Subject: Powered skate for moving heavy machines

Hello,

We make jacks and roller skates for machinery movers and sell them through dealers. They now ask for a self-propelled, battery-electric skate, steered by radio by someone walking beside it. It carries one end of a machine while two of our passive skates carry the other.

It must carry 20 t, move 40 t in all with a pull of 25 kN, and do at least 4 m/min at that pull. It has to turn on the spot under the standing load, to any angle. Machine feet or packing are at least 170 mm across. The load must sit no higher than 210 mm, and the skate must fit within 900 x 800 mm and weigh under 250 kg. Movers lift it from their vans with slings.

It works in halls and across yards, on coated concrete that it must not mark, among metal chips and sometimes in rain. Nobody hoses it down. The slope may change by 4 % from one floor panel to the next. With the power off, it must hold the 40 t on such a slope.

We need three hours a charge, with the wheels turning a fifth of the time. Our dealers stock a lithium charger giving 54.6 V and 20 A, which it must accept.

Radio range is to be 20 m. If the signal fails, the drive must be cut within half a second, and no single fault may defeat a stop. A skate that dies under a machine must still be towable.

Dealers must be able to change motors and electrical units with hand tools, leaving the rollers in place.

We expect to sell 300 a year, and the works cost should stay below 4,500 euros.

Regards,
Product manager, lifting equipment

# The design

**Turning is the hard load**

Driving straight is modest work: 25 kN at 4 m/min is 1.7 kW, or 2.1 kW before gears of 80 % efficiency. Turning on the spot under 20 t is harder, and it settles the drive.

A steered bogie would avoid the scrubbing, but it needs its own swivel bearing in the load path. Another 23 mm bearing would lift the disc's face from 190 mm to 213, over the limit even without its pad. So I steer by running the left and right rollers at different speeds, and put one swivel disc between them for the load.

Four rollers carry 49 kN each. Steel ones would mark coated floors, so they get 12 mm of cast polyurethane rubber on steel cores, 130 mm across and 120 wide. The axles are 160 mm apart and the two sides 584. In a turn the contact lines slip at a mean radius of about 87 mm. At a friction of 0.7, a side needs 0.7 x 196 kN x 87 / 584 x 0.065 m = 1,330 N m. I take 1,415 to cover the skate's weight and losses in the mesh, and 850 at a friction of 0.42. Rolling resistance comes on top.

**Two drives in 128 mm of height**

One motor for each roller would mean four motors, reducers and brakes, which the cost aim rules out. Motors in the battery box would need shafts across a moving joint. I use one 1,500 W, 48 V motor a side, under the deck, with a pinion that drives both axle gears.

The reducer gives 175:1 and the gears 32:22, together 254.5:1. At 4.8 N m and 80 % a side gets 977 N m, and 1,955 at double motor current. That covers the turn, though on grippy concrete only as short-time work. At 3,000 rpm the skate travels 4.8 m/min.

At the reducer these torques are 672 and 1,344 N m. Ordinary servo reducers with a 120 mm flange give about 300, so I specify a heavy-duty one rated at 700 and, for a short time, 1,400. A larger frame has no room: the 120 flange already stands 2.3 mm below the deck. Reducer and motor in line are 244 mm long, and the bay is 284 between its walls, so two sets can't lie end to end. An offset input stage puts them side by side, head to tail. A spring-applied 4 N m brake sits on each reducer's input shaft.

**From disc to floor**

The disc is C45, turned, 290 mm across and 33 thick. It can't tilt, so on a 4 % change of slope a stiff foot would bear on one edge and overload the balls, and packing found on site isn't sure to take up the angle. So a soft polyurethane rubber pad, 170 mm across and 20 thick, is glued into the disc's grooves. At 4 % its edge has to give 85 x 0.04 = 3.4 mm, and 20 t squash it by an estimated 5, so it bears all over. The load then moves up to 10 mm off centre, by estimate, and a full pull may use up the 18 that the balls allow. The disc runs on a bought thrust bearing with 42 balls. They average 4.7 kN each; I estimate 9.5 on the worst, as the deck sags under a stiff foot, against 540 / 42 = 13. A 40 mm king pin in a bronze bush takes the pull.

The deck rests on walls that hold the inner roller bearings; bolted end plates hold the outer ones. At 300 a year a cast frame would need patterns and still much machining, so I weld laser-cut plate. Each corner brings 24.5 kN into a 10 x 128 mm long plate, acting 143.5 mm outside the bearing wall: 24.5 kN x 143.5 / 27,300 mm3 = 129 MPa. Weld toes see more. In S355 steel I estimate 0.7 of yield under 20 t, and 0.8 in a turn on a flat floor, even with 8 mm doublers and 20 mm gussets. But a floor joint crossed askew lifts one roller several millimetres off the floor. Two opposite rollers then carry 98 kN each, and a turn takes the weld toes to 2 x 0.8 = 1.6. So the frame's plates are S690, welded with filler to match: 1.6 x 355 / 690 = 0.82. That makes plate and welding dearer.

A welded frame won't hold two seats 156 mm apart in perfect line, and it flexes. Rigid roller bearings would load up at their edges, so I buy toroidal ones that align themselves. Each carries 25 kN, and about 39 when a roller is dragged sideways with 33 kN (33 x 65 / 156 = 14 more), and 2 x 39 = 78 where two opposite rollers carry everything, against 100 static; that case is still to be checked. Two bronze rings on the bearing wall take that side force, so the end plate carries none of it and the outer bearing can float.

Axles are turned and ground from 42CrMo4. Gears are hobbed and case-hardened. A bolt through each hollow axle clamps its gear from outside, where a tool can reach.

**The battery must follow the floor**

The charger fixes 13 lithium cells in series. Both motors at full power draw about 3.5 kW. For 0.6 hours that is 2.1 kWh, and the controls add 0.3 at most. A 60 Ah pack holds 2.9.

There is no room for it under the deck, so it rides behind in a box. Fixed rigidly, the box's far edge would dip 420 x 0.04 = 17 mm toward a rising floor, out of 20, before the treads squash. Castors under a rigid box would pick up machine load, and they are 50 kg castors. So the box hangs on two pins and runs on its castors, free to tilt 5.1 degrees each way. At that stop the lid is still almost 8 mm below the disc's face.

The box is folded 1.5 mm stainless sheet, welded tight, with a foam-sealed lid whose skirts shed water. The control panel is recessed so that walls don't knock its controls.

Two power and two signal cables cross the 24 mm gap close to the pivot line, so tilting hardly stretches them. They run under the rear motor to keyed plugs. Brake leads share the signal cables.

Two stop relays have their contacts in series; either one cuts the contactor, the driver's enable input and the brakes. The receiver opens 0.2 s after the last good telegram. A socket on the panel takes 24 V from outside to lift the brakes of a dead skate. The aerial stands outside the steel.

**Building and repairing it**

Deck, walls, gussets, ribs and doublers are welded first, and each side's inner bearing seats and reducer pilot are bored in one set-up. The long plates follow, well away from the seats. After painting, the reducers go in from below, then motors, axles with rollers, and end plates on dowels. Outer bearings are pressed in from outside. Disc, box and belly plate come last.

For service, six screws free the belly plate, and the motors come out downward with the rollers in place. One screw of each motor needs long extensions from the far roller bay. The electrical units sit on one plate under the lid.

**Check against the brief**

The model that follows still lacks the safety radio set called for below, and I won't release it without that set and the checks for joints crossed askew.

- Load 20 t: on a flat floor, frame and bearings hold by calculation, with weld toes at 0.41 of yield in a turn and roller bearings at 39 of 100 kN; the disc isn't shown to. The toes' fatigue, which S690 doesn't ease, is to be worked out; they are to be tested with strain gauges, and the treads by running them loaded.
- Pull 25 kN: 2 x 977 / 0.065 = 30 kN at the treads. Whether the rollers' own resistance stays within the 5 kN to spare is to be tested. Speed 4 m/min: met, 4.8.
- Turning under load: the torque suffices, 1,415 of 1,955 N m, and no stop limits the disc's angle. The reducer's peak is within 4 % of its short-time rating, so a stall test must confirm it.
- Feet of 170 mm: not shown. The disc suits 150 by estimate, and reaches 0.95 of yield at most under the pad, which presses hardest in its middle. That is too close for an estimate, so it needs a full stress calculation or stronger steel. A load more than about 18 mm off centre overloads the balls, so a stiff foot must be set centrally on the pad. Slope and pull may leave nothing for one set slightly off; that calls for a stronger ball bearing.
- Load height 210: met, 190 at the disc and 210 at the top of its pad, before the load squashes it. Plan 900 x 800: met, 806 x 718 over ring clips and latches. Mass 250 kg: estimated at 220, to be weighed.
- Slings: met, four folding rings; half of 220 kg on one puts 0.32 x 1,080 N x 57 mm / 269 mm3 = 73 MPa on its rod, of 355.
- No floor marks: to be tested. The treads are highly loaded, and a machine shouldn't be parked on them for long.
- 4 % change of slope: missed, until every part is proved for a joint crossed askew. The frame bears that at 0.82 of yield, but treads, axles, bearings, balls and dowels have yet to be checked with 98 kN on a roller, and the axle gears with one taking a side's whole torque. The box follows the floor, and the pad takes up the angle under a stiff foot; whether it keeps the load within 18 mm of centre at full pull is to be tested, and whether it lasts with its edge squashed by 5 + 3.4 = 8.4 of its 20 mm. About a quarter is usual for such rubber, and the load alone takes that, so the pad should be harder as well as thicker, on a thinner disc of stronger steel. Belly screw heads clear a flat floor by only 7 mm, and a rising one by 7 - 80 x 0.04 = 4, so debris must be swept.
- Holding 40 t on 4 %: met, 2 x 4 x 254.5 / 0.065 = 31 kN against 16.
- Chips and rain: to be tested; the box can't stand in water. The belly plate is slotted under the motors, so motors and brakes must be specified as sealed, which they aren't yet.
- Three hours: met at rated power, 2.4 of 2.9 kWh; much turning on grippy concrete will shorten it. Charger: met, 13 x 4.2 = 54.6 V, with socket and fuse for 25 A.
- Range 20 m: to be tested, since the box shades part of the aerial's view.
- Cut in half a second: 0.2 s at the present receiver, which the radio set that replaces it must match; relays and brakes to be timed. Single faults: missed. The circuit has two stop channels, but one receiver opens both, and a fault in it can keep both closed. It must give way to a safety radio set whose two processors watch each other and open one channel each, at a higher price; this is then to be tested. Such a set brings its own transmitter, which replaces my remote. Still to be worked out are the room for its receiver in the box and how its speed signals reach the driver.
- Towing: brakes release from outside; the drag of the gears is to be tested.
- Hand-tool service: met for motors and the units in the box, though that one motor screw is awkward. Missed for the brakes: each must slide 26 mm off its shaft and has 20, and the rollers hide the reducer's screws. That shaft end or the motor wall must change.
- 4,500 euros: not costed; parts and labour must be priced before release. Plate frame, two drives instead of four and catalogue bearings serve it; S690 steel and the safety radio work against it.

design.py (build123d, millimetres) builds the pieces and their assembly, and ends with product, the parts list, where each made piece names the folder of its shop programs. Its other words: bodies: what moves as one, the first standing still; joins: how the copies of a body hold; joints: a tree, each at 0 in the pose drawn; stops: copies that meet at the end of a range; loops: pins that close a linkage; couples: gears, screws, belts and cables; followers: pushed along until they touch; rolls: how it runs on the floor; cables: drawn only; order: each copy with the way it comes from, and how far; show: about six seconds of the product at work; along: threaded on before the wire is fixed; bends: pressed aside as the other moves; carries: the load of its use; yearly: how many are made in a year; spec: the ratings, loads, sizes and flows of such a product; drives: what moves each axis; tools: tool points with their payload; tolerances: datums, sizes and fits that matter, by piece. Part 1 of 4:

FILE: design.py
"""Radio-controlled electric machinery skate: carries 20 t, two 1500 W drives, skid steering."""
import math

from build123d import *


# ---- Frame: x runs along the axles, y is the way it travels ----
FRAME_L, FRAME_W, FRAME_TOP = 756, 404, 140
SIDE_T, SIDE_BOTTOM = 10, 12  # the two long plates
END_BOTTOM, WALL_BOTTOM = 15, 12  # end plates, inner walls
INSIDE_W = FRAME_W - 2 * SIDE_T
END_T, END_PLAY = 18, 0.2
END_X = FRAME_L / 2 - END_T
POST_T, POST_W, POST_BOTTOM = 18, 25, 20
POST_BEVEL, POST_LAND = 5, 12  # two weld bevels, which stop short of the post's ends; the welds are dressed flush
BOLT_Y, BOLT_ZS = (INSIDE_W - POST_W) / 2, (37, 80, 123)
DOWEL_ZS, DOWEL_D, DOWEL_L = (58.5, 101.5), 10, 30  # they carry 25 kN a corner
TOP_HOLE_YS, TOP_HOLE_DEEP = (-154, 0, 154), 14  # M8, for a tow bar or guard
SIGHT_D = 56  # opening in the end plate, on the pinion's axis
DECK_L, DECK_W, DECK_T = 448, 398, 15
DECK_TOP = FRAME_TOP + DECK_T
EDGE_BREAK, PLATE_CORNER = 0.5, 1  # chamfer and corner radius of the plates, where a hand meets them
JIG_HOLE, JIG_PCD = 6.6, 110  # hold the deck on the mill and in the welding jig
BEARING_X, BEARING_WALL_T = 213, 25  # middle of the inner bearings and of their wall
BEARING_WALL_X, BEARING_WALL_FACE = BEARING_X - BEARING_WALL_T / 2, BEARING_X + BEARING_WALL_T / 2
MOTOR_WALL_X, MOTOR_WALL_T = 142, 15
# 20 t stress the worst weld toe to 0.36 of yield; a turn on dry concrete to 0.41, and to 0.82 where two opposite rollers carry it all.
DOUBLER_T, DOUBLER_BOTTOM, GUSSET_Y, GUSSET_T = 8, 20, 141, 20
BAY_W = INSIDE_W - 2 * DOUBLER_T
PLUG_THREAD, PLUG_PITCH, PLUG_DEEP, PLUG_Y = 12, 1.5, 10, 44.5  # plugged holes in the bearing wall, clear of the V-rings
ACCESS_D = 16  # a socket extension passes both walls to the far motor's corner screw
RIB_Y, RIB_ROOT, RIB_TIP, RIB_FROM = 68, 105, 3, 10  # a rib under each quarter of the ball race
RIB_KNEE, SHORT_RIB_KNEE = (50, -14), (84, -12)  # from here they run out in a slim tail, the short ones over the reducers' offset housings
ARM_X, ARM_HALF, ARM_RISE, ARM_R = 284, 15, 40, 8  # the two arms that carry the box
PIVOT_Y, PIVOT_Z, PIVOT_D = 214, 85, 8
PIN_L, PIN_HEAD, PIN_HEAD_H, PIN_GROOVE, PIN_GROOVE_AT, PIN_GROOVE_W = 18, 12, 3, 7, 14.3, 1
HARNESS_X, HARNESS_Z, HARNESS_HOLE, DOUBLER_HOLE, GROMMET_HOLE = 117, 90, 44, 48, 48  # a power plug passes beside the other three leads
BELLY_T, BELLY_RISE, BELLY_SCREW_YS, BELLY_SCREW_DEEP = 2, 20, (-160, 0, 160), 12
VENT_L, VENT_W, VENT_PITCH, VENTS, VENT_Y = 70, 6, 20, 9, 125  # slots under the motors

# ---- Lifting rings and bearing caps ----
RING_ROD, RING_W, RING_CORNER, RING_LEG, RING_GAP = 14, 114, 22, 14, 0.6  # on the rod's centre line
CLIP_D, CLIP_BORE, CLIP_L, CLIP_MOUTH, CLIP_STAND = 28, 16, 66, 15, 11
RING_X, RING_Y, RING_Z = FRAME_L / 2 + CLIP_STAND, 80, 124
CAP_D, CAP_T, CAP_PCD, CAP_SCREWS, CAP_SCREW_DEEP = 90, 3.5, 78, 3, 11
CAP_BOSS, CAP_H, CAP_EDGE, CAP_BEVEL = 54, 14, 0.4, 5.5  # the bevel clears the hanging ring
CAP_RECESS, CAP_RECESS_DEEP, CAP_WELL, CAP_WELL_DEEP = 51, 6, 42, 10  # the bearing's outer ring stops in the cap, circlip and axle end have room in it
NIPPLE_THREAD, NIPPLE_L, GREASE_WAY = 6, 6, 3  # a grease nipple for each roller bearing and for the ball race
NIPPLE_Y, NIPPLE_LEAN, NIPPLE_SPOT, NIPPLE_SUNK = 165, 45, 25, 5  # those of the inner bearings look up between roller and long plate
GALLERY_DEEP, FEED_D, FEED_DEEP = 15, 4, 17.5  # from the bearing wall's outer face

# ---- Rollers, axles and gears ----
ROLLER_D, ROLLER_L, ROLLER_X = 130, 120, 232
TREAD_T, TREAD_SLOPE = 12, 1.5
CORE_D = ROLLER_D - 2 * TREAD_T
CORE_GROOVES, CORE_GROOVE_PITCH, CORE_GROOVE_W, CORE_GROOVE_DEEP = 8, 14, 5, 2.5  # they key the tread against side drag
AXLE_Y, AXLE_Z = 80, ROLLER_D / 2
AXLE_X, COLLAR_D, COLLAR_L, ROLLER_SEAT, JOURNAL = 169, 52, 4, 45, 40  # inner end and steps
SLIP, K5, LIGHT_PRESS, PRESS = 0.03, 0.01, 0.02, 0.06  # the first comes off the shaft, the others go on it
# Toroidal roller bearing C 4908 V (ISO 15): 25 kN, 39 in a turn, and 78 where two opposite rollers carry it all, on 100 kN static.
# It aligns itself by 8.7 mrad; frame and axle flex 3.2, and the end plate's place adds 1.3.
BEARING_OD, BEARING_W = 62, 22
BEARING_SEAT = BEARING_OD - 0.01  # K7
HUB_D, SEAL_H = 72, 9  # each end of a roller carries a V-ring, whose lip bends 1 against the wall
# Steering drags a roller sideways with up to 33 kN on a flat floor. The bearing wall takes that both ways, on two bronze rings; the outer bearing floats 1.7 each way.
THRUST_D, THRUST_BORE, THRUST_T, THRUST_PLAY = 72, 46.4, 3, 0.4  # the play lets the axle tilt between the rings
THRUST_GAP = THRUST_T + THRUST_PLAY
HUB_L = ROLLER_X - BEARING_X - BEARING_W / 2 - THRUST_GAP
RING_PIN_D, RING_PIN_L, RING_PIN_AT = 3, 26, 34  # one pin through the wall, under the bearing, keeps both rings from turning
THRUST_PORTS, THRUST_PORT_D, THRUST_PORT_PCD = 6, 6, 59  # grease passes the rings by these, and the bearing between them
THRUST_SPOT, SEAL_SPOT, SPOT_DEEP = 73, 84, (BEARING_WALL_T - BEARING_W) / 2  # faced square to the seat, on the gear's and the roller's side
OUTER_BEARING_X, BEARING_PROUD = END_X + (END_T - BEARING_W) / 2, (BEARING_W - END_T) / 2
# The outer bearing floats on its rollers only: its outer ring lies between a lip of the end plate and the cap, its inner ring between a shoulder and a circlip.
SEAT_BOSS, LIP_BORE, LIP_T, BOSS_GAP, BEARING_ROOM, AXLE_TAIL = 66, 57, 1.5, 1, 0.2, 6
SEAT_DEEP, SEAT_BOSS_H = END_T + BEARING_PROUD, BEARING_PROUD + LIP_T
AXLE_L = OUTER_BEARING_X + BEARING_W + AXLE_TAIL - AXLE_X
# A bolt through the axle, driven from its outer end with 45 kN of preload, clamps gear, spacer and inner bearing ring to the shoulder.
AXLE_BOLT_L, AXLE_BORE, AXLE_SOCKET, HEAD_DEEP, NUT_DEEP = 200, 13.5, 20, 25, 11
NUT_D, NUT_T, NUT_SPIGOT, NUT_NOSE, NUT_L = 50, 5, 3, 19.6, 19  # its nose centres the gear as the axle comes in
MODULE, GEAR_TEETH, PINION_TEETH, BACKLASH, GEAR_W, PINION_W = 3, 32, 22, 0.3, 35, 36
GEAR_FACE_X, PINION_FACE_X = BEARING_X - BEARING_W / 2 - THRUST_GAP, 199  # outer faces
PINION_Z = AXLE_Z + math.sqrt((MODULE * (GEAR_TEETH + PINION_TEETH) / 2) ** 2 - AXLE_Y**2)
ROLLER_KEY = (14, 9, 110, 5.5, 3.8)  # DIN 6885: wide, high, long, in shaft, in hub
SPLINES, SPLINE_MINOR, SPLINE_MAJOR, SPLINE_W = 8, 36, 40, 7  # ISO 14, on the reducer's output shaft and on the axles
SPLINE_TIP, FLUTE_W, FLUTE_FLOOR = 39.5, 6, 16.55  # the axle's splines pass through the bearing's ring; a flute is milled along each flank
CIRCLIP_T, CIRCLIP_SLOT, CIRCLIP_GROOVE = 1.75, 1.85, 34  # DIN 471, 36 mm shaft
AXLE_GROOVE = 37.5  # DIN 471, 40 mm shaft
CHAMFER = 0.5  # lead-in of bores and shaft ends

# ---- Gearmotors under the deck, head to tail ----
FLANGE, FLANGE_T, PILOT_D, FLANGE_PCD, MOTOR_PCD = 120, 18, 75, 130, 120
DOWEL_PCD, DOWEL_ANGLE = 110, 65  # two dowels carry the reducer's torque into the wall: 12 kN each at its peak, 155 MPa in shear
FLANGE_HOLES, MOTOR_HOLES = ([(x * pcd / 8**0.5, y * pcd / 8**0.5) for x in (-1, 1) for y in (-1, 1)] for pcd in (FLANGE_PCD, MOTOR_PCD))
BRAKE_FACE, REDUCER_BACK, REDUCER_DEEP = 62, 100, 112  # from the flange: both faces of the offset housing, and the motor's seat
MOTOR_Y, MOTOR_Z, MOTOR_SQUARE, MOTOR_D, MOTOR_L, MOTOR_FLANGE_T = -128, 84, 104, 100, 132, 10
MOTOR_X = MOTOR_WALL_X - REDUCER_DEEP
PLANETARY, FAST_WHEEL_D, IDLER_D, INPUT_PINION_D = 5, 105, 68, 15  # two planetary stages behind a helical one of 7: 175 to 1
# The last stage has four planets, module 1.5 and 32 wide. With the worst at 1.3 times its share, a turn's 973 N m puts 1450 MPa on its
# case-hardened flanks and the peak 1700; they bear 1500 for good and 2400 for a short time.
INPUT_AT = (MOTOR_Y, MOTOR_Z - PINION_Z)
IDLER_AT = tuple(v * (FAST_WHEEL_D + IDLER_D) / (FAST_WHEEL_D + 2 * IDLER_D + INPUT_PINION_D) for v in INPUT_AT)
SOCKET_FACE, SOCKET_Z, POWER_SOCKET, SIGNAL_SOCKET = 66, -39, 2, -19  # on the motor's terminal box, toward the middle of the bay
PLUG_L = 28
BRAKE_D, BRAKE_L, BRAKE_PCD = 87, 42.3, 72
MOTOR_TORQUE, MOTOR_RPM, EFFICIENCY = 4.8, 3000, 0.8
# 254.5 to 1 gives a side 977 N m rated and 1955 peak; a turn with 20 t asks 850 at a friction of 0.42, and 1415 at 0.7.
# It travels 4.8 m/min at rated torque, and twice that under light loads, with the field weakened.
RATIO = PLANETARY**2 * FAST_WHEEL_D / INPUT_PINION_D * GEAR_TEETH / PINION_TEETH

# ---- Load disc ----
DISC_D, DISC_T, LOAD_FACE, DISC_EDGE = 290, 33, 190, 1.2  # 20 t on a foot or packing 150 across stress it to 0.85 of yield, on the pad to 0.95
LOAD_PAD_D, LOAD_PAD_T = 170, 20  # soft, so that a stiff foot bears all over it where the slope changes by 4 %
GROOVE_FIRST, GROOVE_PITCH, GROOVES, GROOVE_DEEP = 31.5, 4.5, 25, 1.2
WINDOW_AT, WINDOW_L, WINDOW_W, WINDOW_ANGLE = 80, 28, 15, 139.5
WINDOW_R = 3.5  # room for the cutter
WINDOW_EDGE = 0.3
KING_HEAD, KING_HEAD_H, KING_D, KING_FLOAT, KING_TAP = 54, 6, 40, 0.5, 22
BUSH_PROUD = 1.5  # under the deck, which is left as rolled, so that the retainer floats below the bush's turned end
KING_L = LOAD_FACE - FRAME_TOP + BUSH_PROUD + KING_FLOAT
BUSH_D, BUSH_FLANGE, BUSH_FLANGE_T, RETAINER_D, RETAINER_T = 48, 55, 1.5, 64, 6
# Thrust ball bearing 200 x 250 x 23 (ISO 104). Under 20 t on a stiff foot the deck's sag puts 9.5 kN on the worst ball, which bears 13 static.
BALL_D, BALLS, BALL_CIRCLE = 15, 42, 225
RACE_W, RACE_T, TRACK_DEEP, TRACK_R, RACE_SUNK, RACE_PLAY = 25, 7, 3, 7.8, 2, 0.15
CHANNEL = ((BALL_CIRCLE - RACE_W) / 2 - RACE_PLAY, (BALL_CIRCLE + RACE_W) / 2 + RACE_PLAY)
RACE_Z = DECK_TOP - RACE_SUNK
BALL_Z = RACE_Z + RACE_T - TRACK_DEEP + BALL_D / 2
CHANNEL_DEEP = 2 * BALL_Z - RACE_Z - (LOAD_FACE - DISC_T)
CAGE_T, CAGE_W = 2, 21
FELT_RADII, FELT_W, FELT_H, FELT_DEEP = (93.5, 135), 6, 8, 5  # a ring of felt on each side of the race wipes the deck
DISC_NIPPLE_Z = 10  # in the rim, above the underside

# ---- Battery box ----
SHEET, BEND_R, WELD_GAP = 1.5, 1.5, 0.2
SHEET_EDGE = 0.2  # brushed off the cut edges of box, lid and belly plate
BOX_FRONT, BOX_BOTTOM, BOX_L, LID_BACK, LID_L, LID_TOP = 226, 20, 718, 502, 726, 160
LID_LAP = 2.5  # the lid's skirts hang outside the long walls, and shed water past them
LID_FRONT, BOX_BACK = BOX_FRONT - LID_LAP, LID_BACK - LID_LAP
BOX_Y, BOX_W, FLOOR_Z = (BOX_FRONT + BOX_BACK) / 2, BOX_BACK - BOX_FRONT, BOX_BOTTOM + SHEET
BEVEL_RUN, BEVEL_ANGLE = 35, 50
BEVEL_Z = LID_TOP - BEVEL_RUN * math.tan(math.radians(BEVEL_ANGLE))
BOX_TILT = 5.1  # each way, a step of 20 under the castors; the brackets then meet the frame, with the lid still 7 below the disc's face
HINGE_Z, BACK_SKIRT_Z, LID_SKIRT = 140, 98.5, 16.5
NOTCH_W, NOTCH_Z, NOTCH_SLANT = 184, 128, 6
HINGE_XS, HINGE_L, HINGE_W, HINGE_K, HINGE_HOLES = (-276, 0, 276), 36, 34, 6, [(-11, 11), (11, 11)]
HINGE_Y = BOX_FRONT - HINGE_K / 2
LATCH_XS, LATCH_Z, LATCH_HOLES, LATCH_HOOK = (-264, 264), 81, (-10, -28), 19.5
FITTING_T, RIVET_HOLE = 1, 3.3  # hinge leaves, latches and lid stiffeners
GASKET_W, GASKET_T, GASKET_SQUEEZED = 8, 5, 3.5  # closed-cell foam all round the lid: 100 N on each bail
RIM_W, BACK_RIM_W, RIM_Z = 13, 10, LID_TOP - SHEET - GASKET_SQUEEZED  # the flanges of the end walls and the back wall under it
STIFFENER_X, STIFFENER_Y, STIFFENER_L, STIFFENER_W, STIFFENER_H, STIFFENER_RIVETS = 336, 377, 160, 18, 8, (-60, 0, 60)
BRACKET_X, BRACKET_W, BRACKET_LEG, BRACKET_T, BRACKET_H = ARM_X + SIDE_T + 1, 50, 20, 3, 90
BRACKET_BOLT, BRACKET_BOLT_ZS, CLINCH_HOLE = 35, (-30, 30), 8.7
BACKING_W, BACKING_H, BACKING_T = 65, 100, 4  # behind each bracket, welded to front wall and end wall
CASTOR_X, CASTOR_Y, CASTOR_H, CASTOR_D, CASTOR_TRAIL, CASTOR_BOLTS = 290, 441, 70, 50, 23, 48
WELL, WELL_T, WELL_HOLE = 110, 3, 100
LANES = [((9.5, 5), 12), ((-4.5, 5), 12), ((5, -8), 7), ((-5, -8), 7)]  # place and diameter of each motor cable in the grommet
STAY_X, STAY_LID_Y, STAY_BOX_Y, LUG_H, LUG_W, LUG_T = -326.5, 282, 442, 15, 20, 3  # the lid's gas spring
STAY_LID_Z, STAY_BOX_Z = LID_TOP - SHEET - LUG_H, CASTOR_H + WELL_T + LUG_H
PANEL_Y, PANEL_W, PANEL_SILL = 462, NOTCH_W + 4 * SHEET, 37  # recessed control panel
DRAINS, DRAIN_D = [(-80, 485), (80, 485)], 6  # in the floor of its recess
MAIN_SWITCH_AT, CHARGE_AT, STOP_AT, METER_AT = (52, 62), (0, 62), (-56, 62), (22, 110)
AERIAL_AT, AERIAL_D, AERIAL_H, AERIAL_STUD = (-130, 66), 50, 12, 10  # outside on the back wall, which is its ground plane, no prouder than the latches
FUSES_AT, FUSE_HOLE = [(-48, 110), (-24, 110)], 12.3  # for the controls, for the charging lead
METER_HOLE, SWITCH_HOLE, CHARGE_HOLE, STOP_HOLE, AERIAL_HOLE = (58, 26), 22.3, 24.3, 22.3, 6.5
RELEASE_AT, RELEASE_HOLE = (75, 102), 16.2  # 24 V from outside lift the brakes of a dead skate, so that it can be towed

PLATE_T, PLATE_L, PLATE_FRONT, PLATE_BACK, PLATE_BAY = 6, 686, 237, 490, 408
PLATE_TOP = FLOOR_Z + PLATE_T
PLATE_SCREWS = [(-332, 250), (-220, 478), (175, 248), (333, 373)]
BATTERY_AT, BATTERY_L, BATTERY_W, BATTERY_H, PAD_T, PAD_R = (-106, 308), 420, 150, 121, 2, 5
BATTERY_Z = PLATE_TOP + SHEET + PAD_T
STRAP_W, STRAP_FOOT, STRAP_HOLES, TRAY_LIP, TRAY_END = 40, 22, (BATTERY_L + 26, 22), 18, 40
STRAP_PAD_X, STRAP_PAD_T, STRAP_GAP = BATTERY_L / 2 - STRAP_W / 2 - 4, 4, 2.8  # the strap presses on two pieces of foam
DRIVER_AT, DRIVER_L, DRIVER_W, DRIVER_H, DRIVER_SCREWS = (266, 304), 150, 104, 56, (120, 114)
DRIVER_OUTLETS = [(8, 32), (34, 32), (-36, 32), (-15, 32)]  # two power, two signal
BREAKER_AT, CONTACTOR_AT, CONVERTER_AT, RECEIVER_AT, EARS = (140, 446), (198, 436), (150, 384), (-168, 470), 66
PRECHARGE_AT, BRAKE_RESISTOR_AT = (-45, 397), (55, 397)
RELAY_BOARD_AT, RELAY_BOARD, RELAY_BOARD_SCREWS, BOARD_T, STANDOFF = (-165, 418), (124, 60), (116, 52), 1.6, 5
RELAY_PLUGS = {"supply": (56, -9), "precharge": (55, 7), "contactor": (45, 24), "stop": (31, 23), "charger": (16, 23), "release": (0, 23),
               "receiver": (-30, 23), "driver": (-30, -23), "brakes": (-5, -23)}

# ---- Remote, standing on the lid ----
REMOTE_AT = (32, 360, LID_TOP)
CASE_H, CASE_WALL, DIAL_Z, DIAL_T = 82, 3, 90, 2
# sections: height, half length, near edge, far edge, corner radius
CASE_ROWS = [(0, 66, -54, 54, 14), (4, 70, -57, 57, 16), (CASE_H, 82, -59, 59, 22)]
CASE_ROOM = [(CASE_WALL, 64.8, -52.5, 52.5, 12), (5.2, 67.2, -54, 54, 13), (CASE_H, 79, -56, 56, 19)]
SKIRT_ROOM = [(76, 82.5, -59.5, 59.5, 22.5), (CASE_H, 82.3, -59.3, 59.3, 22.3)]
GUARD_ROWS = [(76, 86, -62.5, 62.5, 25), (90, 88.5, -63, 63, 24), (112, 90.8, -63.5, 66, 25), (141.5, 97.5, -64.4, 72.5, 27.5)]
GUARD_ROOM = [(DIAL_Z - DIAL_T, 85, -59.5, 59.5, 20), (112, 87.3, -60, 62.5, 21.5), (147, 95, -61, 70.5, 24.5)]
GRIP_ROWS = [(139, 109.5, -64.6, 74.5, 34.5), (140.5, 110.9, -65.4, 75.9, 35.9), (142, 111, -65.5, 76, 36), (143.6, 110.9, -65.4, 75.9, 35.9),
             (146, 108.5, -64, 74, 33)]
GRIP_WINDOW = (-52, 56, 101, GRIP_ROWS[0][0])  # near, far, sill, underside of the grip
FAR_DIP, NEAR_DIP = (117, 34, 66), (107, 44, 82)  # height, half width there, half width at the top
THROAT = (148, 108, 24)  # opening under the dial plate
CASE_SCREWS = [(x * 72.5, y * 48) for x in (-1, 1) for y in (-1, 1)]
DIAL, DIAL_SCREWS = (169, 118, 20), [(0, -54), (0, 54)]
STICKS, STICK_HOLE, STICK_PCD = [(-53, 0), (53, 0)], 31, 39.5
TOGGLES, START_AT, HALT_AT, KNOB_AT = [(-22, 32.5), (22, 32.5)], (0, -9), (-28.5, -42), (28.5, -42)
LAMPS = [(-58, -47.5), (58, -47.5)]
SENDER_AT, SENDER, SENDER_SCREWS, SENDER_Z = (0, -23), (96, 50), (88, 42), 11
GATE_WELL, GATE_SUNK, GATE_SLOPE = 8, 1, 3  # a dimple under the board takes the stub of the sprue
SENDER_PLUGS = {"steer": (-33, 20), "cells": (-20, 20), "switches": (2, 20), "travel": (33, 20),
                "red": (-33, -20), "halt": (-20, -20), "knob": (20, -20), "green": (33, -20)}
CELLS_AT, CELL_SCREWS, CELL_BAY, CELL_BAY_H = (0, 26), 74, (60, 47), 18  # the cells go in from below
CELL_D, CELL_L, CELL_PITCH = 14.3, 50.3, 14.6  # AA, IEC LR6
LOOPS = [(-101.3, -39, 11), (102, 27, 0)]  # strap loops on the grips: x, y, angle
WEBBING_W, WEBBING_T = 18, 1.4
BUCKLE_W, BUCKLE_L, BUCKLE_T, BUCKLES = 13, 10, 4.5, (2, 14)  # one on each narrow end, at these points of the middle line
# the strap's middle line: x, y, z, and how far the band leans outward from upright
WEBBING_PATH = [(-113.9, -41.4, 141, 10), (-121, -33, 114, 60), (-134, -20, 84, 75), (-150, -10, 52, 60), (-159, -20, 22, 25),
                (-158, -50, 9.8, 18), (-146, -88, 9.3, 25), (-119, -120, 8.5, 30), (-78, -134, 8.5, 30), (-26, -127, 8, 35),
                (26, -106, 8, 35), (65, -80, 11, 35), (93, -42, 25, 30), (117, 2, 56, 30), (124, 24, 100, 60), (115.1, 27, 141, 88)]

THREADS = {3: (0.5, 2.5), 4: (0.7, 3.3), 5: (0.8, 4.2), 6: (1, 5), 8: (1.25, 6.8), 10: (1.5, 8.5), 12: (1.75, 10.2)}  # pitch, drill
CUT = Mode.SUBTRACT


# ======================================== Features used again and again ========================================
def rod(d, z0, z1, mode=Mode.ADD):
    """An upright cylinder at each current location."""
    with Locations((0, 0, (z0 + z1) / 2)):
        Cylinder(d / 2, abs(z1 - z0), mode=mode)


def block(x0, x1, y0, y1, z0, z1, mode=Mode.ADD):
    """A box between two corners."""
    with Locations(((x0 + x1) / 2, (y0 + y1) / 2, (z0 + z1) / 2)):
        Box(abs(x1 - x0), abs(y1 - y0), abs(z1 - z0), mode=mode)


def outline(points, plane=Plane.XZ):
    """A closed sketch; on XZ it is the half section (r, z) of a turned piece."""
    with BuildSketch(plane) as sketch:
        with BuildLine():
            Polyline(*points, close=True)
        make_face()
    return sketch.sketch


def hexagon(across_flats, z):
    with BuildSketch(Plane.XY.offset(z)) as sketch:
        RegularPolygon(across_flats / 2, 6, major_radius=False)
    return sketch.sketch


def bent(points, t, r, plane):
    """Section of folded sheet. The points are the sharp corners of one face; the metal lies to their left."""
    corners = [Vector(*p) for p in points]
    ways = [(b - a).normalized() for a, b in zip(corners, corners[1:])]
    lefts = [Vector(-w.Y, w.X) for w in ways]
    mitres = [lefts[0], *((a + b) / (1 + a.dot(b)) for a, b in zip(lefts, lefts[1:])), lefts[-1]]
    other = [p + m * t for p, m in zip(corners, mitres)]
    with BuildSketch(plane) as section:
        with BuildLine():
            Polyline(*corners, *reversed(other), close=True)
        make_face()
        for k in range(1, len(corners) - 1):
            turns_left = ways[k - 1].cross(ways[k]).Z > 0
            for p, outer in ((corners[k], turns_left), (other[k], not turns_left)):
                fillet(section.vertices().sort_by_distance(p)[0], r + t * outer)
    return section.sketch


def cut_edges(sheet):
    """The square edges of a piece of sheet that a hand can meet: its outline and large openings."""
    sides = {}
    for face in sheet.faces():
        for edge in face.edges().filter_by(lambda e: e.length > (4 * SHEET if e.geom_type == GeomType.LINE else WELL_HOLE)):
            sides.setdefault(edge, []).append(face.normal_at(edge @ 0.5))
    return [edge for edge, normals in sides.items() if abs(normals[0].dot(normals[-1])) < 0.1]


def drilling(d, deep):
    """A blind hole from z = 0 down, and the drill's point beyond it."""
    with BuildPart() as hole:
        revolve(outline([(0, 0), (d / 2, 0), (d / 2, -deep), (0, -deep - 0.3 * d)]), Axis.Z)
    return hole.part


def tapped_hole(d, deep):
    """A blind thread from z = 0 down, with its tap drill three pitches deeper."""
    pitch, drill = THREADS[d]
    floor = -deep - 3 * pitch
    with BuildPart() as hole:
        revolve(outline([(0, 0), (d / 2, 0), (d / 2, -deep), (drill / 2, -deep), (drill / 2, floor), (0, floor - 0.3 * drill)]), Axis.Z)
    return hole.part


def bore(d, long):
    """A through bore from z = 0 down, with a lead-in at its mouth."""
    with BuildPart() as hole:
        revolve(outline([(0, 0), (d / 2 + CHAMFER, 0), (d / 2, -CHAMFER), (d / 2, -long), (0, -long)]), Axis.Z)
    return hole.part


def grease_way(long):
    """The thread for a nipple from z = 0 down, and the drilling that goes on from it."""
    with BuildPart() as way:
        add(tapped_hole(NIPPLE_THREAD, NIPPLE_L + 1))
        rod(GREASE_WAY, -long, 0)
    return way.part


def key_slot(key, seat, z):
    """Outline of a key on the floor of its keyway, which faces +x."""
    wide, _, long, deep, _ = key
    with BuildSketch(Plane((seat / 2 - deep, 0, z), (0, 0, 1), (1, 0, 0))) as slot:
        SlotOverall(long, wide)
    return slot.sketch


def splined(minor, major, wide, corner):
    """Section of a straight-sided spline, one tooth on +x."""
    with BuildSketch() as section:
        Circle(minor / 2)
        with PolarLocations(0, SPLINES // 2, angular_range=180):
            RectangleRounded(major, wide, corner)
    return section.sketch


def toothed(teeth):
    """Involute teeth of 20 degrees, one of them on +x."""
    pitch, angle = MODULE * teeth / 2, math.radians(20)
    base, tip, root = pitch * math.cos(angle), pitch + MODULE, pitch - 1.25 * MODULE
    involute = lambda r: math.tan(math.acos(min(base / r, 1))) - math.acos(min(base / r, 1))
    half = lambda r: (math.pi * MODULE / 2 - BACKLASH / 2) / (2 * pitch) + involute(pitch) - involute(r)
    polar = lambda r, a: (r * math.cos(a), r * math.sin(a))
    radii = [root + (tip - root) * k / 6 for k in range(7)]
    with BuildSketch() as wheel:
        with BuildLine():
            for k in range(teeth):
                a, step = 2 * math.pi * k / teeth, 2 * math.pi / teeth
                Spline(*[polar(r, a - half(r)) for r in radii])
                ThreePointArc(polar(tip, a - half(tip)), polar(tip, a), polar(tip, a + half(tip)))
                Spline(*[polar(r, a + half(r)) for r in reversed(radii)])
                ThreePointArc(polar(root, a + half(root)), polar(root, a + step / 2), polar(root, a + step - half(root)))
        make_face()
    return wheel.sketch


def storeys(rows):
    """Rounded sections for a loft."""
    sections = []
    for z, half, near, far, r in rows:
        with BuildSketch(Plane.XY.offset(z)) as section:
            with Locations((0, (near + far) / 2)):
                RectangleRounded(2 * half, far - near, r)
        sections.append(section.sketch)
    return sections


def grid(size, at=(0, 0)):
    """The four corners of a rectangle of holes."""
    return [(at[0] + x * size[0] / 2, at[1] + y * size[1] / 2) for x in (-1, 1) for y in (-1, 1)]


def circle_of(pcd, count, start=0):
    angles = [math.radians(start + 360 * k / count) for k in range(count)]
    return [(pcd / 2 * math.cos(a), pcd / 2 * math.sin(a)) for a in angles]


# ---- Hole patterns; on the walls they are (y, z) ----
JIG_HOLES = circle_of(JIG_PCD, 4, 45)
SEATS = [(-AXLE_Y, AXLE_Z), (AXLE_Y, AXLE_Z)]
REDUCER_BOLTS = [(y, PINION_Z + z) for y, z in FLANGE_HOLES]
END_BOLTS = [(y, z) for y in (-BOLT_Y, BOLT_Y) for z in BOLT_ZS]
END_DOWELS = [(y, z) for y in (-BOLT_Y, BOLT_Y) for z in DOWEL_ZS]
FLANGE_DOWELS = circle_of(DOWEL_PCD, 2, DOWEL_ANGLE)
REDUCER_DOWELS = [(y, PINION_Z + z) for y, z in FLANGE_DOWELS]
WALL_PLUGS = [*((math.copysign(PLUG_Y, y), z) for y, z in REDUCER_BOLTS), *REDUCER_DOWELS]
ACCESS_AT = (MOTOR_HOLES[-1][0] - MOTOR_Y, MOTOR_HOLES[-1][1] + MOTOR_Z)
RING_PINS = [(y, z - RING_PIN_AT) for y, z in SEATS]
FEED_Y = AXLE_Y + BEARING_OD / 2 + FEED_D / 4
FEEDS, WALL_NIPPLES = ([(-y, AXLE_Z), (y, AXLE_Z)] for y in (FEED_Y, NIPPLE_Y))
GALLERIES = [Location((s * INSIDE_W / 2, AXLE_Z, BEARING_WALL_T - GALLERY_DEEP), (0, s * 90, 0)) for s in (-1, 1)]
GALLERY_L = INSIDE_W / 2 - FEED_Y - 3.5  # its point breaks into the feed
CAP_HOLES = circle_of(CAP_PCD, CAP_SCREWS, 90)
END_CAP_HOLES = [(y + u, z + v) for y, z in SEATS for u, v in CAP_HOLES]
BRAKE_HOLES = circle_of(BRAKE_PCD, 3, 90)
BELLY_SCREWS = [(s * BEARING_X, y) for s in (1, -1) for y in BELLY_SCREW_YS]
BOX_HINGE_HOLES = [(x + u, HINGE_Z - v) for x in HINGE_XS for u, v in HINGE_HOLES]
BOX_LATCH_HOLES = [(x, LATCH_Z + v) for x in LATCH_XS for v in LATCH_HOLES]
LID_RIVETS = [(s * STIFFENER_X, STIFFENER_Y + y) for s in (1, -1) for y in STIFFENER_RIVETS]
BRACKET_BOLTS = [(s * (BRACKET_X + BRACKET_BOLT), PIVOT_Z + z) for s in (1, -1) for z in BRACKET_BOLT_ZS]
CASTORS = [(CASTOR_X, CASTOR_Y), (-CASTOR_X, CASTOR_Y)]
STRAP_SCREWS = grid(STRAP_HOLES, BATTERY_AT)
UNIT_SCREWS = [*grid(DRIVER_SCREWS, DRIVER_AT),
               *((x, y + s * EARS / 2) for x, y in (BREAKER_AT, CONTACTOR_AT) for s in (-1, 1)),
               *((x + s * EARS / 2, y) for x, y in (CONVERTER_AT, RECEIVER_AT, PRECHARGE_AT, BRAKE_RESISTOR_AT) for s in (-1, 1))]
STANDOFFS = grid(RELAY_BOARD_SCREWS, RELAY_BOARD_AT)
STICK_SCREWS = [(x + u, y + v) for x, y in STICKS for u, v in circle_of(STICK_PCD, 4, 45)]
DIAL_HOLES = [*((p, STICK_HOLE) for p in STICKS), *((p, 12.2) for p in TOGGLES), (START_AT, 16.2), (HALT_AT, 16.2),
              (KNOB_AT, 7.3), *((p, 6.2) for p in LAMPS), *((p, 3.2) for p in DIAL_SCREWS + STICK_SCREWS)]
CELL_BOSSES = [(CELLS_AT[0] + s * CELL_SCREWS / 2, CELLS_AT[1]) for s in (-1, 1)]


# ================================================ Frame ================================================
def long_plate(half, bottom, thick, cable_hole=0, outside=False):
    with BuildPart() as plate:
        block(-half, half, bottom, FRAME_TOP, 0, thick)
        if outside:
            fillet(plate.edges().filter_by(Axis.Z), PLATE_CORNER)
            chamfer(plate.faces().filter_by(Plane.XY).edges(), EDGE_BREAK)
        if cable_hole:
            with Locations((HARNESS_X, HARNESS_Z)):
                Hole(cable_hole / 2)  # for the motor cables
    return plate.part


def make_front_plate():
    return long_plate(FRAME_L / 2, SIDE_BOTTOM, SIDE_T, outside=True)


def make_rear_plate():
    return long_plate(FRAME_L / 2, SIDE_BOTTOM, SIDE_T, HARNESS_HOLE, outside=True)


def make_front_doubler():
    return long_plate(BEARING_WALL_X, DOUBLER_BOTTOM, DOUBLER_T)


def make_rear_doubler():
    return long_plate(BEARING_WALL_X, DOUBLER_BOTTOM, DOUBLER_T, DOUBLER_HOLE)


def make_gusset():
    with BuildPart() as gusset:  # ties the two walls of a gear bay
        block(MOTOR_WALL_X + MOTOR_WALL_T, BEARING_WALL_X, WALL_BOTTOM, FRAME_TOP, -GUSSET_T / 2, GUSSET_T / 2)
    return gusset.part


def make_deck():
    with BuildPart() as deck:
        block(-DECK_L / 2, DECK_L / 2, -DECK_W / 2, DECK_W / 2, 0, DECK_T)
        fillet(deck.edges().filter_by(Axis.Z), PLATE_CORNER)
        chamfer(deck.edges().group_by(Axis.Z)[-1], EDGE_BREAK)  # its lower edges lie in the welds
        with BuildSketch(Plane.XY.offset(DECK_T)):  # seat of the ball race
            Circle(CHANNEL[1])
            Circle(CHANNEL[0], mode=CUT)
        extrude(amount=-RACE_SUNK, mode=CUT)
        with Locations((0, 0, DECK_T)):
            add(bore(BUSH_D, DECK_T), mode=CUT)
        with Locations(*JIG_HOLES):
            Hole(JIG_HOLE / 2)
    return deck.part


def make_bearing_wall():
    with BuildPart() as wall:
        block(-INSIDE_W / 2, INSIDE_W / 2, WALL_BOTTOM, FRAME_TOP, 0, BEARING_WALL_T)
        chamfer(wall.edges().filter_by(Axis.X).group_by(Axis.Z)[-1], EDGE_BREAK)  # toward the open roller bay
        with Locations(*SEATS):
            rod(THRUST_SPOT, 0, SPOT_DEEP, CUT)
            rod(SEAL_SPOT, BEARING_WALL_T - SPOT_DEEP, BEARING_WALL_T, CUT)
        with Locations(*[(y, z, BEARING_WALL_T - SPOT_DEEP) for y, z in SEATS]):
            add(bore(BEARING_SEAT, BEARING_W), mode=CUT)
        with Locations((0, PINION_Z, BEARING_WALL_T)):
            add(bore(PILOT_D, BEARING_WALL_T), mode=CUT)  # the boring head passes here to the reducer's pilot
        with Locations(*WALL_PLUGS):
            Hole(PLUG_THREAD / 2)  # four for a driver to the reducer's screws, two for the reamer to its dowels; the top one also greases the gears
        with Locations(ACCESS_AT):
            Hole(ACCESS_D / 2)
        with Locations(*RING_PINS):
            Hole((RING_PIN_D - LIGHT_PRESS) / 2)
        with Locations(*[Location((y, WALL_BOTTOM, BEARING_WALL_T / 2), (90, 0, 0)) for y in BELLY_SCREW_YS]):
            add(tapped_hole(5, BELLY_SCREW_DEEP), mode=CUT)
        with Locations(*GALLERIES):  # grease runs from each nipple along a plugged gallery, and by a feed beside the seat to the thrust ring
            add(drilling(PLUG_THREAD - PLUG_PITCH, GALLERY_L), mode=CUT)
            rod(PLUG_THREAD, -PLUG_DEEP - 2 * PLUG_PITCH, 0, CUT)
        with Locations(*[(y, z, BEARING_WALL_T) for y, z in FEEDS]):
            add(drilling(FEED_D, FEED_DEEP), mode=CUT)
        with Locations(*[(y, z, BEARING_WALL_T) for y, z in WALL_NIPPLES]):
            rod(NIPPLE_SPOT, -NIPPLE_SUNK, 0, CUT)
            rod(NIPPLE_THREAD, -GALLERY_DEEP, 0, CUT)
    return wall.part


def make_motor_wall():
    with BuildPart() as wall:
        block(-BAY_W / 2, BAY_W / 2, WALL_BOTTOM, FRAME_TOP, 0, MOTOR_WALL_T)
        with Locations(Location((0, PINION_Z, 0), (180, 0, 0))):
            add(bore(PILOT_D, MOTOR_WALL_T), mode=CUT)
        with Locations(*[(y, z, MOTOR_WALL_T) for y, z in REDUCER_BOLTS]):
            CounterSinkHole(5.5, 11.2, counter_sink_angle=90)
        with Locations(*REDUCER_DOWELS):
            Hole((DOWEL_D + SLIP) / 2)
        with Locations(ACCESS_AT):
            Hole(ACCESS_D / 2)
    return wall.part


def rib(knee):
    with BuildPart() as plate:
        side = [(RIB_FROM, 0), (RIB_FROM, -RIB_TIP), knee, (MOTOR_WALL_X, -RIB_ROOT), (MOTOR_WALL_X, 0)]
        extrude(outline(side, Plane.XY), SIDE_T, dir=(0, 0, 1))
    return plate.part


def make_rib():
    return rib(RIB_KNEE)


def make_short_rib():
    return rib(SHORT_RIB_KNEE)


BEVEL_REACH = POST_BEVEL + 1  # the cutter's point runs 1 beside the post
BEVEL_ENDS = (POST_BOTTOM + POST_LAND, FRAME_TOP - POST_LAND)


def weld_bevel():
    """A V groove with round ends, along the edge at +x and +z of a corner post."""
    x, top = POST_W / 2 - POST_BEVEL + BEVEL_REACH, POST_T / 2
    vee = [(x - BEVEL_REACH, top), (x, top - BEVEL_REACH), (x + BEVEL_REACH, top)]
    with BuildPart() as groove:
        extrude(outline(vee, Plane.XZ.offset(-BEVEL_ENDS[0])), BEVEL_ENDS[1] - BEVEL_ENDS[0], dir=(0, 1, 0))
        with Locations(*[(x, y, top - BEVEL_REACH / 2) for y in BEVEL_ENDS]):
            Cone(0, BEVEL_REACH, BEVEL_REACH)
    return groove.part


def make_corner_post():
    with BuildPart() as post:
        block(-POST_W / 2, POST_W / 2, POST_BOTTOM, FRAME_TOP, -POST_T / 2, POST_T / 2)
        add([weld_bevel(), weld_bevel().mirror(Plane.XY)], mode=CUT)
        with Locations(*[(0, z) for z in BOLT_ZS]):
            Hole(5.5)
        with Locations(*[(0, z) for z in DOWEL_ZS]):
            Hole((DOWEL_D - SLIP) / 2)  # reamed tight
    return post.part


def make_box_arm():
    root = FRAME_W / 2 - PIVOT_Y
    with BuildPart() as arm:
        with BuildSketch() as side:
            Polygon((root, -ARM_HALF), (ARM_R, -ARM_HALF), (ARM_R, ARM_HALF), (root, ARM_RISE), align=None)
            fillet(side.vertices().group_by(Axis.X)[-1], ARM_R / 2)
        extrude(amount=SIDE_T)
        Hole(PIVOT_D / 2)
    return arm.part


def make_end_plate():
    with BuildPart() as plate:
        block(END_PLAY - INSIDE_W / 2, INSIDE_W / 2 - END_PLAY, END_BOTTOM, FRAME_TOP, 0, END_T)
        fillet(plate.edges().filter_by(Axis.Z), PLATE_CORNER)
        with Locations((0, PINION_Z)):
            Hole(SIGHT_D / 2)
        chamfer(plate.faces().filter_by(Plane.XY).edges(), EDGE_BREAK)
        with Locations(*SEATS):
            rod(SEAT_BOSS, -SEAT_BOSS_H, 0)  # inside the V-rings
            Hole(LIP_BORE / 2)
        with Locations(*[(y, z, END_T) for y, z in SEATS]):
            add(bore(BEARING_SEAT, SEAT_DEEP), mode=CUT)
        with Locations(*[(y, z, END_T) for y, z in END_BOLTS]):
            CounterSinkHole(5.5, 11.2, counter_sink_angle=90)
        with Locations(*END_DOWELS):
            with Locations(Pos(0, 0, END_T), Rot(180, 0, 0)):
                add(bore(DOWEL_D + SLIP, END_T), mode=CUT)
        with Locations(*[(y, z, END_T) for y, z in END_CAP_HOLES]):
            add(tapped_hole(4, CAP_SCREW_DEEP), mode=CUT)
        with Locations(*[Location((y, FRAME_TOP, END_T / 2), (-90, 0, 0)) for y in TOP_HOLE_YS]):
            add([tapped_hole(8, TOP_HOLE_DEEP), bore(8, TOP_HOLE_DEEP)], mode=CUT)
    return plate.part


def make_ring_clip():
    with BuildPart() as clip:
        with BuildSketch(Plane.YZ):
            Circle(CLIP_D / 2)
            Circle(CLIP_BORE / 2, mode=CUT)
        extrude(amount=CLIP_L / 2, both=True)
        block(-CLIP_L, CLIP_L, -CLIP_MOUTH / 2, CLIP_MOUTH / 2, -CLIP_D, 0, CUT)  # the ring goes in here
        block(-CLIP_L, CLIP_L, -CLIP_D, CLIP_D, -CLIP_D, -CLIP_STAND, CUT)
    return clip.part


def make_lifting_ring():
    half, bow = RING_W / 2, -RING_CORNER - RING_LEG
    with BuildPart() as ring:  # its ends meet inside the clip; their butt weld is left out
        with BuildLine() as path:
            FilletPolyline((RING_GAP / 2, 0), (half, 0), (half, bow), radius=RING_CORNER)
            ThreePointArc((half, bow), (0, bow - half), (-half, bow))
            FilletPolyline((-half, bow), (-half, 0), (-RING_GAP / 2, 0), radius=RING_CORNER)
        with BuildSketch(Plane.YZ.offset(RING_GAP / 2)):
            Circle(RING_ROD / 2)
        sweep(path=path.wire())
    return ring.part


CAP_SEAT, CAP_SEAT_DEEP = BEARING_OD + 0.2, BEARING_PROUD + BEARING_ROOM


def make_bearing_cap():
    with BuildPart() as cap:
        rod(CAP_D, 0, CAP_T)
        chamfer(cap.edges().group_by(Axis.Z)[-1], CAP_EDGE)
        rod(CAP_BOSS, CAP_T, CAP_H)
        chamfer(cap.edges().group_by(Axis.Z)[-1], CAP_BEVEL)
        rod(CAP_SEAT, 0, CAP_SEAT_DEEP, CUT)
        rod(CAP_RECESS, 0, CAP_RECESS_DEEP, CUT)
        rod(CAP_WELL, 0, CAP_WELL_DEEP, CUT)
        Hole(NIPPLE_THREAD / 2)
        with Locations(*[(u, v, CAP_T) for u, v in CAP_HOLES]):
            CounterSinkHole(2.25, 4.5, counter_sink_angle=90)
    return cap.part


BELLY_HALF = FRAME_W / 2 + 2 * BELLY_T


def make_belly_plate(brushed=True):
    with BuildPart() as belly:  # shuts in the gears and the motor bay
        fold = [(-BELLY_HALF, BELLY_RISE), (-BELLY_HALF, 0), (BELLY_HALF, 0), (BELLY_HALF, BELLY_RISE)]
        extrude(bent(fold, BELLY_T, BELLY_T, Plane.YZ), DECK_L / 2, both=True)
        with BuildSketch():
            with GridLocations(VENT_PITCH, 2 * VENT_Y, VENTS, 2):
                SlotOverall(VENT_L, VENT_W, rotation=90)
            with Locations(*BELLY_SCREWS):
                Circle(3)
        extrude(amount=BELLY_T, mode=CUT)
        if brushed:
            chamfer(cut_edges(belly), SHEET_EDGE)
    return belly.part


# ================================================ Rollers and gears ================================================
GEAR_SHOULDER, INNER_SHOULDER, ROLLER_FROM, OUTER_SHOULDER = (
    x - AXLE_X for x in (GEAR_FACE_X, BEARING_X + BEARING_W / 2, ROLLER_X, OUTER_BEARING_X))
COLLAR_FROM, AXLE_GROOVE_FROM = ROLLER_FROM + ROLLER_L, OUTER_SHOULDER + BEARING_W + BEARING_ROOM + CIRCLIP_T - CIRCLIP_SLOT
AXLE_STEPS = [(SPLINE_TIP, 0, GEAR_SHOULDER), (JOURNAL + K5, GEAR_SHOULDER, INNER_SHOULDER), (ROLLER_SEAT - SLIP, INNER_SHOULDER, OUTER_SHOULDER),
              (COLLAR_D, COLLAR_FROM, COLLAR_FROM + COLLAR_L), (JOURNAL + K5, OUTER_SHOULDER, AXLE_L)]

AXLE_KEY = (ROLLER_KEY, ROLLER_SEAT, ROLLER_FROM + ROLLER_L / 2)
JOURNAL_LEAD, FLANK = 0.2, (SPLINE_W - SLIP) / 2


def make_axle():
    with BuildPart() as axle:
        for d, start, end in AXLE_STEPS:
            rod(d, start, end)
        for z in (0, GEAR_SHOULDER, INNER_SHOULDER, COLLAR_FROM + COLLAR_L, AXLE_L):
            rims = axle.edges().filter_by(GeomType.CIRCLE).filter_by_position(Axis.Z, z - 0.01, z + 0.01)
            chamfer(rims.sort_by(SortBy.RADIUS)[-1], JOURNAL_LEAD if z == GEAR_SHOULDER else CHAMFER)
        rod(COLLAR_D, AXLE_GROOVE_FROM, AXLE_GROOVE_FROM + CIRCLIP_SLOT, CUT)
        rod(AXLE_GROOVE, AXLE_GROOVE_FROM, AXLE_GROOVE_FROM + CIRCLIP_SLOT)
        Hole(AXLE_BORE / 2)
        with Locations(Rot(180, 0, 0)):
            add(bore(AXLE_SOCKET, NUT_DEEP), mode=CUT)
        with Locations((0, 0, AXLE_L)):
            add(bore(AXLE_SOCKET, HEAD_DEEP), mode=CUT)
        extrude(key_slot(*AXLE_KEY), ROLLER_KEY[1], mode=CUT)
        with BuildSketch(Plane((FLUTE_FLOOR, 0, 0), (0, 0, 1), (1, 0, 0)), mode=Mode.PRIVATE) as flanks:
            with GridLocations(0, 2 * FLANK + FLUTE_W, 1, 2):
                SlotCenterToCenter(2 * GEAR_SHOULDER, FLUTE_W)
        flutes = extrude(flanks.sketch, FLUTE_W, mode=Mode.PRIVATE)
        with PolarLocations(0, SPLINES):
            add(flutes, mode=CUT)
    return axle.part


NUT_SEAT = (SPLINE_MINOR + LIGHT_PRESS) / 2
NUT_SECTION = [(NUT_NOSE / 2 - 1, NUT_L - NUT_T), (NUT_NOSE / 2, NUT_L - NUT_T - 1), (NUT_NOSE / 2, NUT_SPIGOT), (NUT_SEAT - CHAMFER, NUT_SPIGOT),
               (NUT_SEAT, NUT_SPIGOT - CHAMFER), (NUT_SEAT, 0), (NUT_D / 2, 0), (NUT_D / 2, CHAMFER - NUT_T), (NUT_D / 2 - CHAMFER, -NUT_T)]


def make_axle_nut():
    with BuildPart() as nut:  # pressed into the gear, so it needs no tool in the bay
        revolve(outline([(0, NUT_L - NUT_T), *NUT_SECTION, (0, -NUT_T)]), Axis.Z)
        Hole(6)  # M12
    return nut.part


def ring_section(inside, outside, long, edge=CHAMFER):
    """Half section of a plain ring with its four edges broken."""
    r0, r1 = inside / 2, outside / 2
    return [(r0 + edge, 0), (r1 - edge, 0), (r1, edge), (r1, long - edge), (r1 - edge, long), (r0 + edge, long), (r0, long - edge), (r0, edge)]


CORE_END = [(HUB_D / 2 - CHAMFER, -HUB_L), (HUB_D / 2, CHAMFER - HUB_L), (HUB_D / 2, 0), (CORE_D / 2 - CHAMFER, 0), (CORE_D / 2, CHAMFER)]
CORE_BORE = [(SEAT_BOSS / 2 + BOSS_GAP, ROLLER_L + HUB_L), (SEAT_BOSS / 2 + BOSS_GAP, ROLLER_L), (ROLLER_SEAT / 2 + CHAMFER, ROLLER_L),
             (ROLLER_SEAT / 2, ROLLER_L - CHAMFER), (ROLLER_SEAT / 2, CHAMFER - HUB_L), (ROLLER_SEAT / 2 + CHAMFER, -HUB_L)]
CORE_GROOVE_ZS = [ROLLER_L / 2 + (k - (CORE_GROOVES - 1) / 2) * CORE_GROOVE_PITCH for k in range(CORE_GROOVES)]


def core_grooves():
    with BuildSketch(Plane.XZ) as grooves:
        with Locations(*[((CORE_D - CORE_GROOVE_DEEP) / 2, z) for z in CORE_GROOVE_ZS]):
            Rectangle(CORE_GROOVE_DEEP, CORE_GROOVE_W)
    return grooves.sketch


def make_roller_core():
    with BuildPart() as core:  # grooved, knurled and primed under the tread; the axle's collar lies in its outer hub
        revolve(outline([*CORE_END, *((r, ROLLER_L - z) for r, z in reversed(CORE_END)), *CORE_BORE]), Axis.Z)
        revolve(core_grooves(), Axis.Z, mode=CUT)
        block(0, ROLLER_SEAT / 2 + ROLLER_KEY[4], -ROLLER_KEY[0] / 2, ROLLER_KEY[0] / 2, -HUB_L, ROLLER_L + HUB_L, CUT)
    return core.part


def make_tread():
    with BuildPart() as tread:
        revolve(outline([(CORE_D / 2, CHAMFER), (ROLLER_D / 2, TREAD_SLOPE), (ROLLER_D / 2, ROLLER_L - TREAD_SLOPE),
                         (CORE_D / 2, ROLLER_L - CHAMFER)]), Axis.Z)
        fillet(tread.edges().filter_by(GeomType.CIRCLE).group_by(SortBy.RADIUS)[-1], TREAD_SLOPE)
        revolve(core_grooves(), Axis.Z)
    return tread.part


SPACER_SECTION = ring_section(JOURNAL + 0.1, ROLLER_SEAT - 0.1, THRUST_GAP)


def make_bearing_spacer():
    with BuildPart() as spacer:  # between the gear and the bearing's inner ring
        revolve(outline(SPACER_SECTION), Axis.Z)
    return spacer.part


def make_thrust_ring():
    with BuildPart() as ring:
        with BuildSketch():
            Circle(THRUST_D / 2)
            Circle(THRUST_BORE / 2, mode=CUT)
            with PolarLocations(THRUST_PORT_PCD / 2, THRUST_PORTS):
                Circle(THRUST_PORT_D / 2, mode=CUT)
            SlotCenterPoint((0, -THRUST_D / 2), (0, -RING_PIN_AT), RING_PIN_D + 0.3, mode=CUT)
        extrude(amount=THRUST_T)
    return ring.part


KEYWAY_R = 0.5  # against cracks in the quench
HUB_SPLINE = (SPLINE_MINOR - 1, SPLINE_MAJOR + 0.4, SPLINE_W + 0.05, KEYWAY_R)


def spur_gear(teeth, wide):
    with BuildPart() as gear:
        extrude(toothed(teeth), wide)
        revolve(outline(ring_section(SPLINE_MINOR, MODULE * (teeth + 2) + 0.02, wide)), Axis.Z, mode=Mode.INTERSECT)
        extrude(splined(*HUB_SPLINE), wide, mode=CUT)
    return gear.part


def make_axle_gear():
    return spur_gear(GEAR_TEETH, GEAR_W)


def make_pinion():
    return spur_gear(PINION_TEETH, PINION_W)


# ================================================ Load disc ================================================
GROOVE_RADII = [GROOVE_FIRST + k * GROOVE_PITCH for k in range(GROOVES)]
DISC_BORE = [(KING_HEAD / 2 + GROOVE_DEEP, DISC_T), (KING_HEAD / 2, DISC_T - GROOVE_DEEP), (KING_HEAD / 2, DISC_T - KING_HEAD_H),
             (KING_D / 2 + CHAMFER, DISC_T - KING_HEAD_H), (KING_D / 2, DISC_T - KING_HEAD_H - CHAMFER), (KING_D / 2, 0)]
DISC_RIM = [(DISC_D / 2 - DISC_EDGE, 0), (DISC_D / 2, DISC_EDGE), (DISC_D / 2, DISC_T - DISC_EDGE), (DISC_D / 2 - DISC_EDGE, DISC_T)]
DISC_NIPPLE = Location((0, -DISC_D / 2, DISC_NIPPLE_Z), (90, 0, 0))


def make_load_disc():
    with BuildPart() as disc:
        revolve(outline(DISC_RIM + DISC_BORE), Axis.Z)
        with BuildSketch():  # two windows for lifting hooks
            with PolarLocations(WINDOW_AT, 2):
                RectangleRounded(WINDOW_W, WINDOW_L, WINDOW_R)
        extrude(amount=DISC_T, mode=CUT)
        chamfer(disc.edges(Select.LAST).group_by(Axis.Z)[-1], WINDOW_EDGE)
        with BuildSketch(Plane.XZ):  # V grooves that grip the pad under the load
            with Locations(*[(r, DISC_T) for r in GROOVE_RADII]):
                RegularPolygon(GROOVE_DEEP, 4)
            with Locations((BALL_CIRCLE / 2, CHANNEL_DEEP / 2)):
                Rectangle(CHANNEL[1] - CHANNEL[0], CHANNEL_DEEP)  # for the ball race
            with Locations(*[(r, FELT_DEEP / 2) for r in FELT_RADII]):
                Rectangle(FELT_W, FELT_DEEP)
        revolve(axis=Axis.Z, mode=CUT)
        with Locations(DISC_NIPPLE):
            add(grease_way((DISC_D - BALL_CIRCLE) / 2), mode=CUT)
    return disc.part


def make_load_pad():
    with BuildPart() as pad:
        with BuildSketch():
            Circle(LOAD_PAD_D / 2)
            with PolarLocations(WINDOW_AT, 2):
                Rectangle(WINDOW_W + 2, WINDOW_L + 2, mode=CUT)  # leaves the disc's windows open
        extrude(amount=LOAD_PAD_T)
    return pad.part


KING_SEAT = KING_L - DISC_T + 1
KING_SECTION = [(0, KING_L), (KING_HEAD / 2 - 0.1 - GROOVE_DEEP, KING_L), (KING_HEAD / 2 - 0.1, KING_L - GROOVE_DEEP),
                (KING_HEAD / 2 - 0.1, KING_L - KING_HEAD_H), ((KING_D + PRESS) / 2, KING_L - KING_HEAD_H),
                ((KING_D + PRESS) / 2, KING_SEAT + 1), (KING_D / 2 - 0.05, KING_SEAT), (KING_D / 2 - 0.05, 1), (KING_D / 2 - 1.05, 0), (0, 0)]


def make_king_pin():
    with BuildPart() as pin:  # its head is the plain centre of the disc
        revolve(outline(KING_SECTION), Axis.Z)
        with Locations(Rot(180, 0, 0)):
            add(tapped_hole(12, KING_TAP), mode=CUT)
    return pin.part


BUSH_L = DECK_T + BUSH_PROUD
BUSH_TOP = BUSH_L + BUSH_FLANGE_T
BUSH_SECTION = [(KING_D / 2, 0), (BUSH_D / 2 - CHAMFER, 0), ((BUSH_D + PRESS) / 2, 2 * CHAMFER), ((BUSH_D + PRESS) / 2, BUSH_L),
                (BUSH_FLANGE / 2, BUSH_L), (BUSH_FLANGE / 2, BUSH_TOP), (KING_D / 2 + CHAMFER, BUSH_TOP), (KING_D / 2, BUSH_TOP - CHAMFER)]


def make_king_bush():
    with BuildPart() as bush:
        revolve(outline(BUSH_SECTION), Axis.Z)
    return bush.part


def make_retainer():
    with BuildPart() as retainer:
        rod(RETAINER_D, 0, RETAINER_T)
        Hole(6.5)
    return retainer.part


# ================================================ Battery box ================================================
def wall_holes(points, d, y):
    """Holes at (x, z) through an upright sheet near y."""
    with Locations(*[Location((x, y, z), (90, 0, 0)) for x, z in points]):
        rod(d, -2 * SHEET, 2 * SHEET, CUT)


SLOPE = math.radians(BEVEL_ANGLE)
BEVEL = Plane((0, LID_BACK, BEVEL_Z), (1, 0, 0), (0, math.sin(SLOPE), math.cos(SLOPE)))  # outer face of the lid's bevel; its y runs down the slope
RIM_KNEE = LID_BACK - BEVEL_RUN - (LID_TOP - RIM_Z) * math.tan(SLOPE / 2)
BACK_TOP = RIM_Z - (BOX_BACK - RIM_KNEE) * math.tan(SLOPE)


def under_bevel():
    """Side view of what is cut off an upright sheet so that it follows the lid's bevel."""
    return outline([(RIM_KNEE, RIM_Z), (BOX_BACK, BACK_TOP), (BOX_BACK, RIM_Z)], Plane.YZ)


def box_section():
    rim = (BOX_BACK - BACK_RIM_W * math.cos(SLOPE), BACK_TOP + BACK_RIM_W * math.sin(SLOPE))
    return bent([(BOX_FRONT, RIM_Z), (BOX_FRONT, BOX_BOTTOM), (BOX_BACK, BOX_BOTTOM), (BOX_BACK, BACK_TOP), rim], SHEET, BEND_R, Plane.YZ)
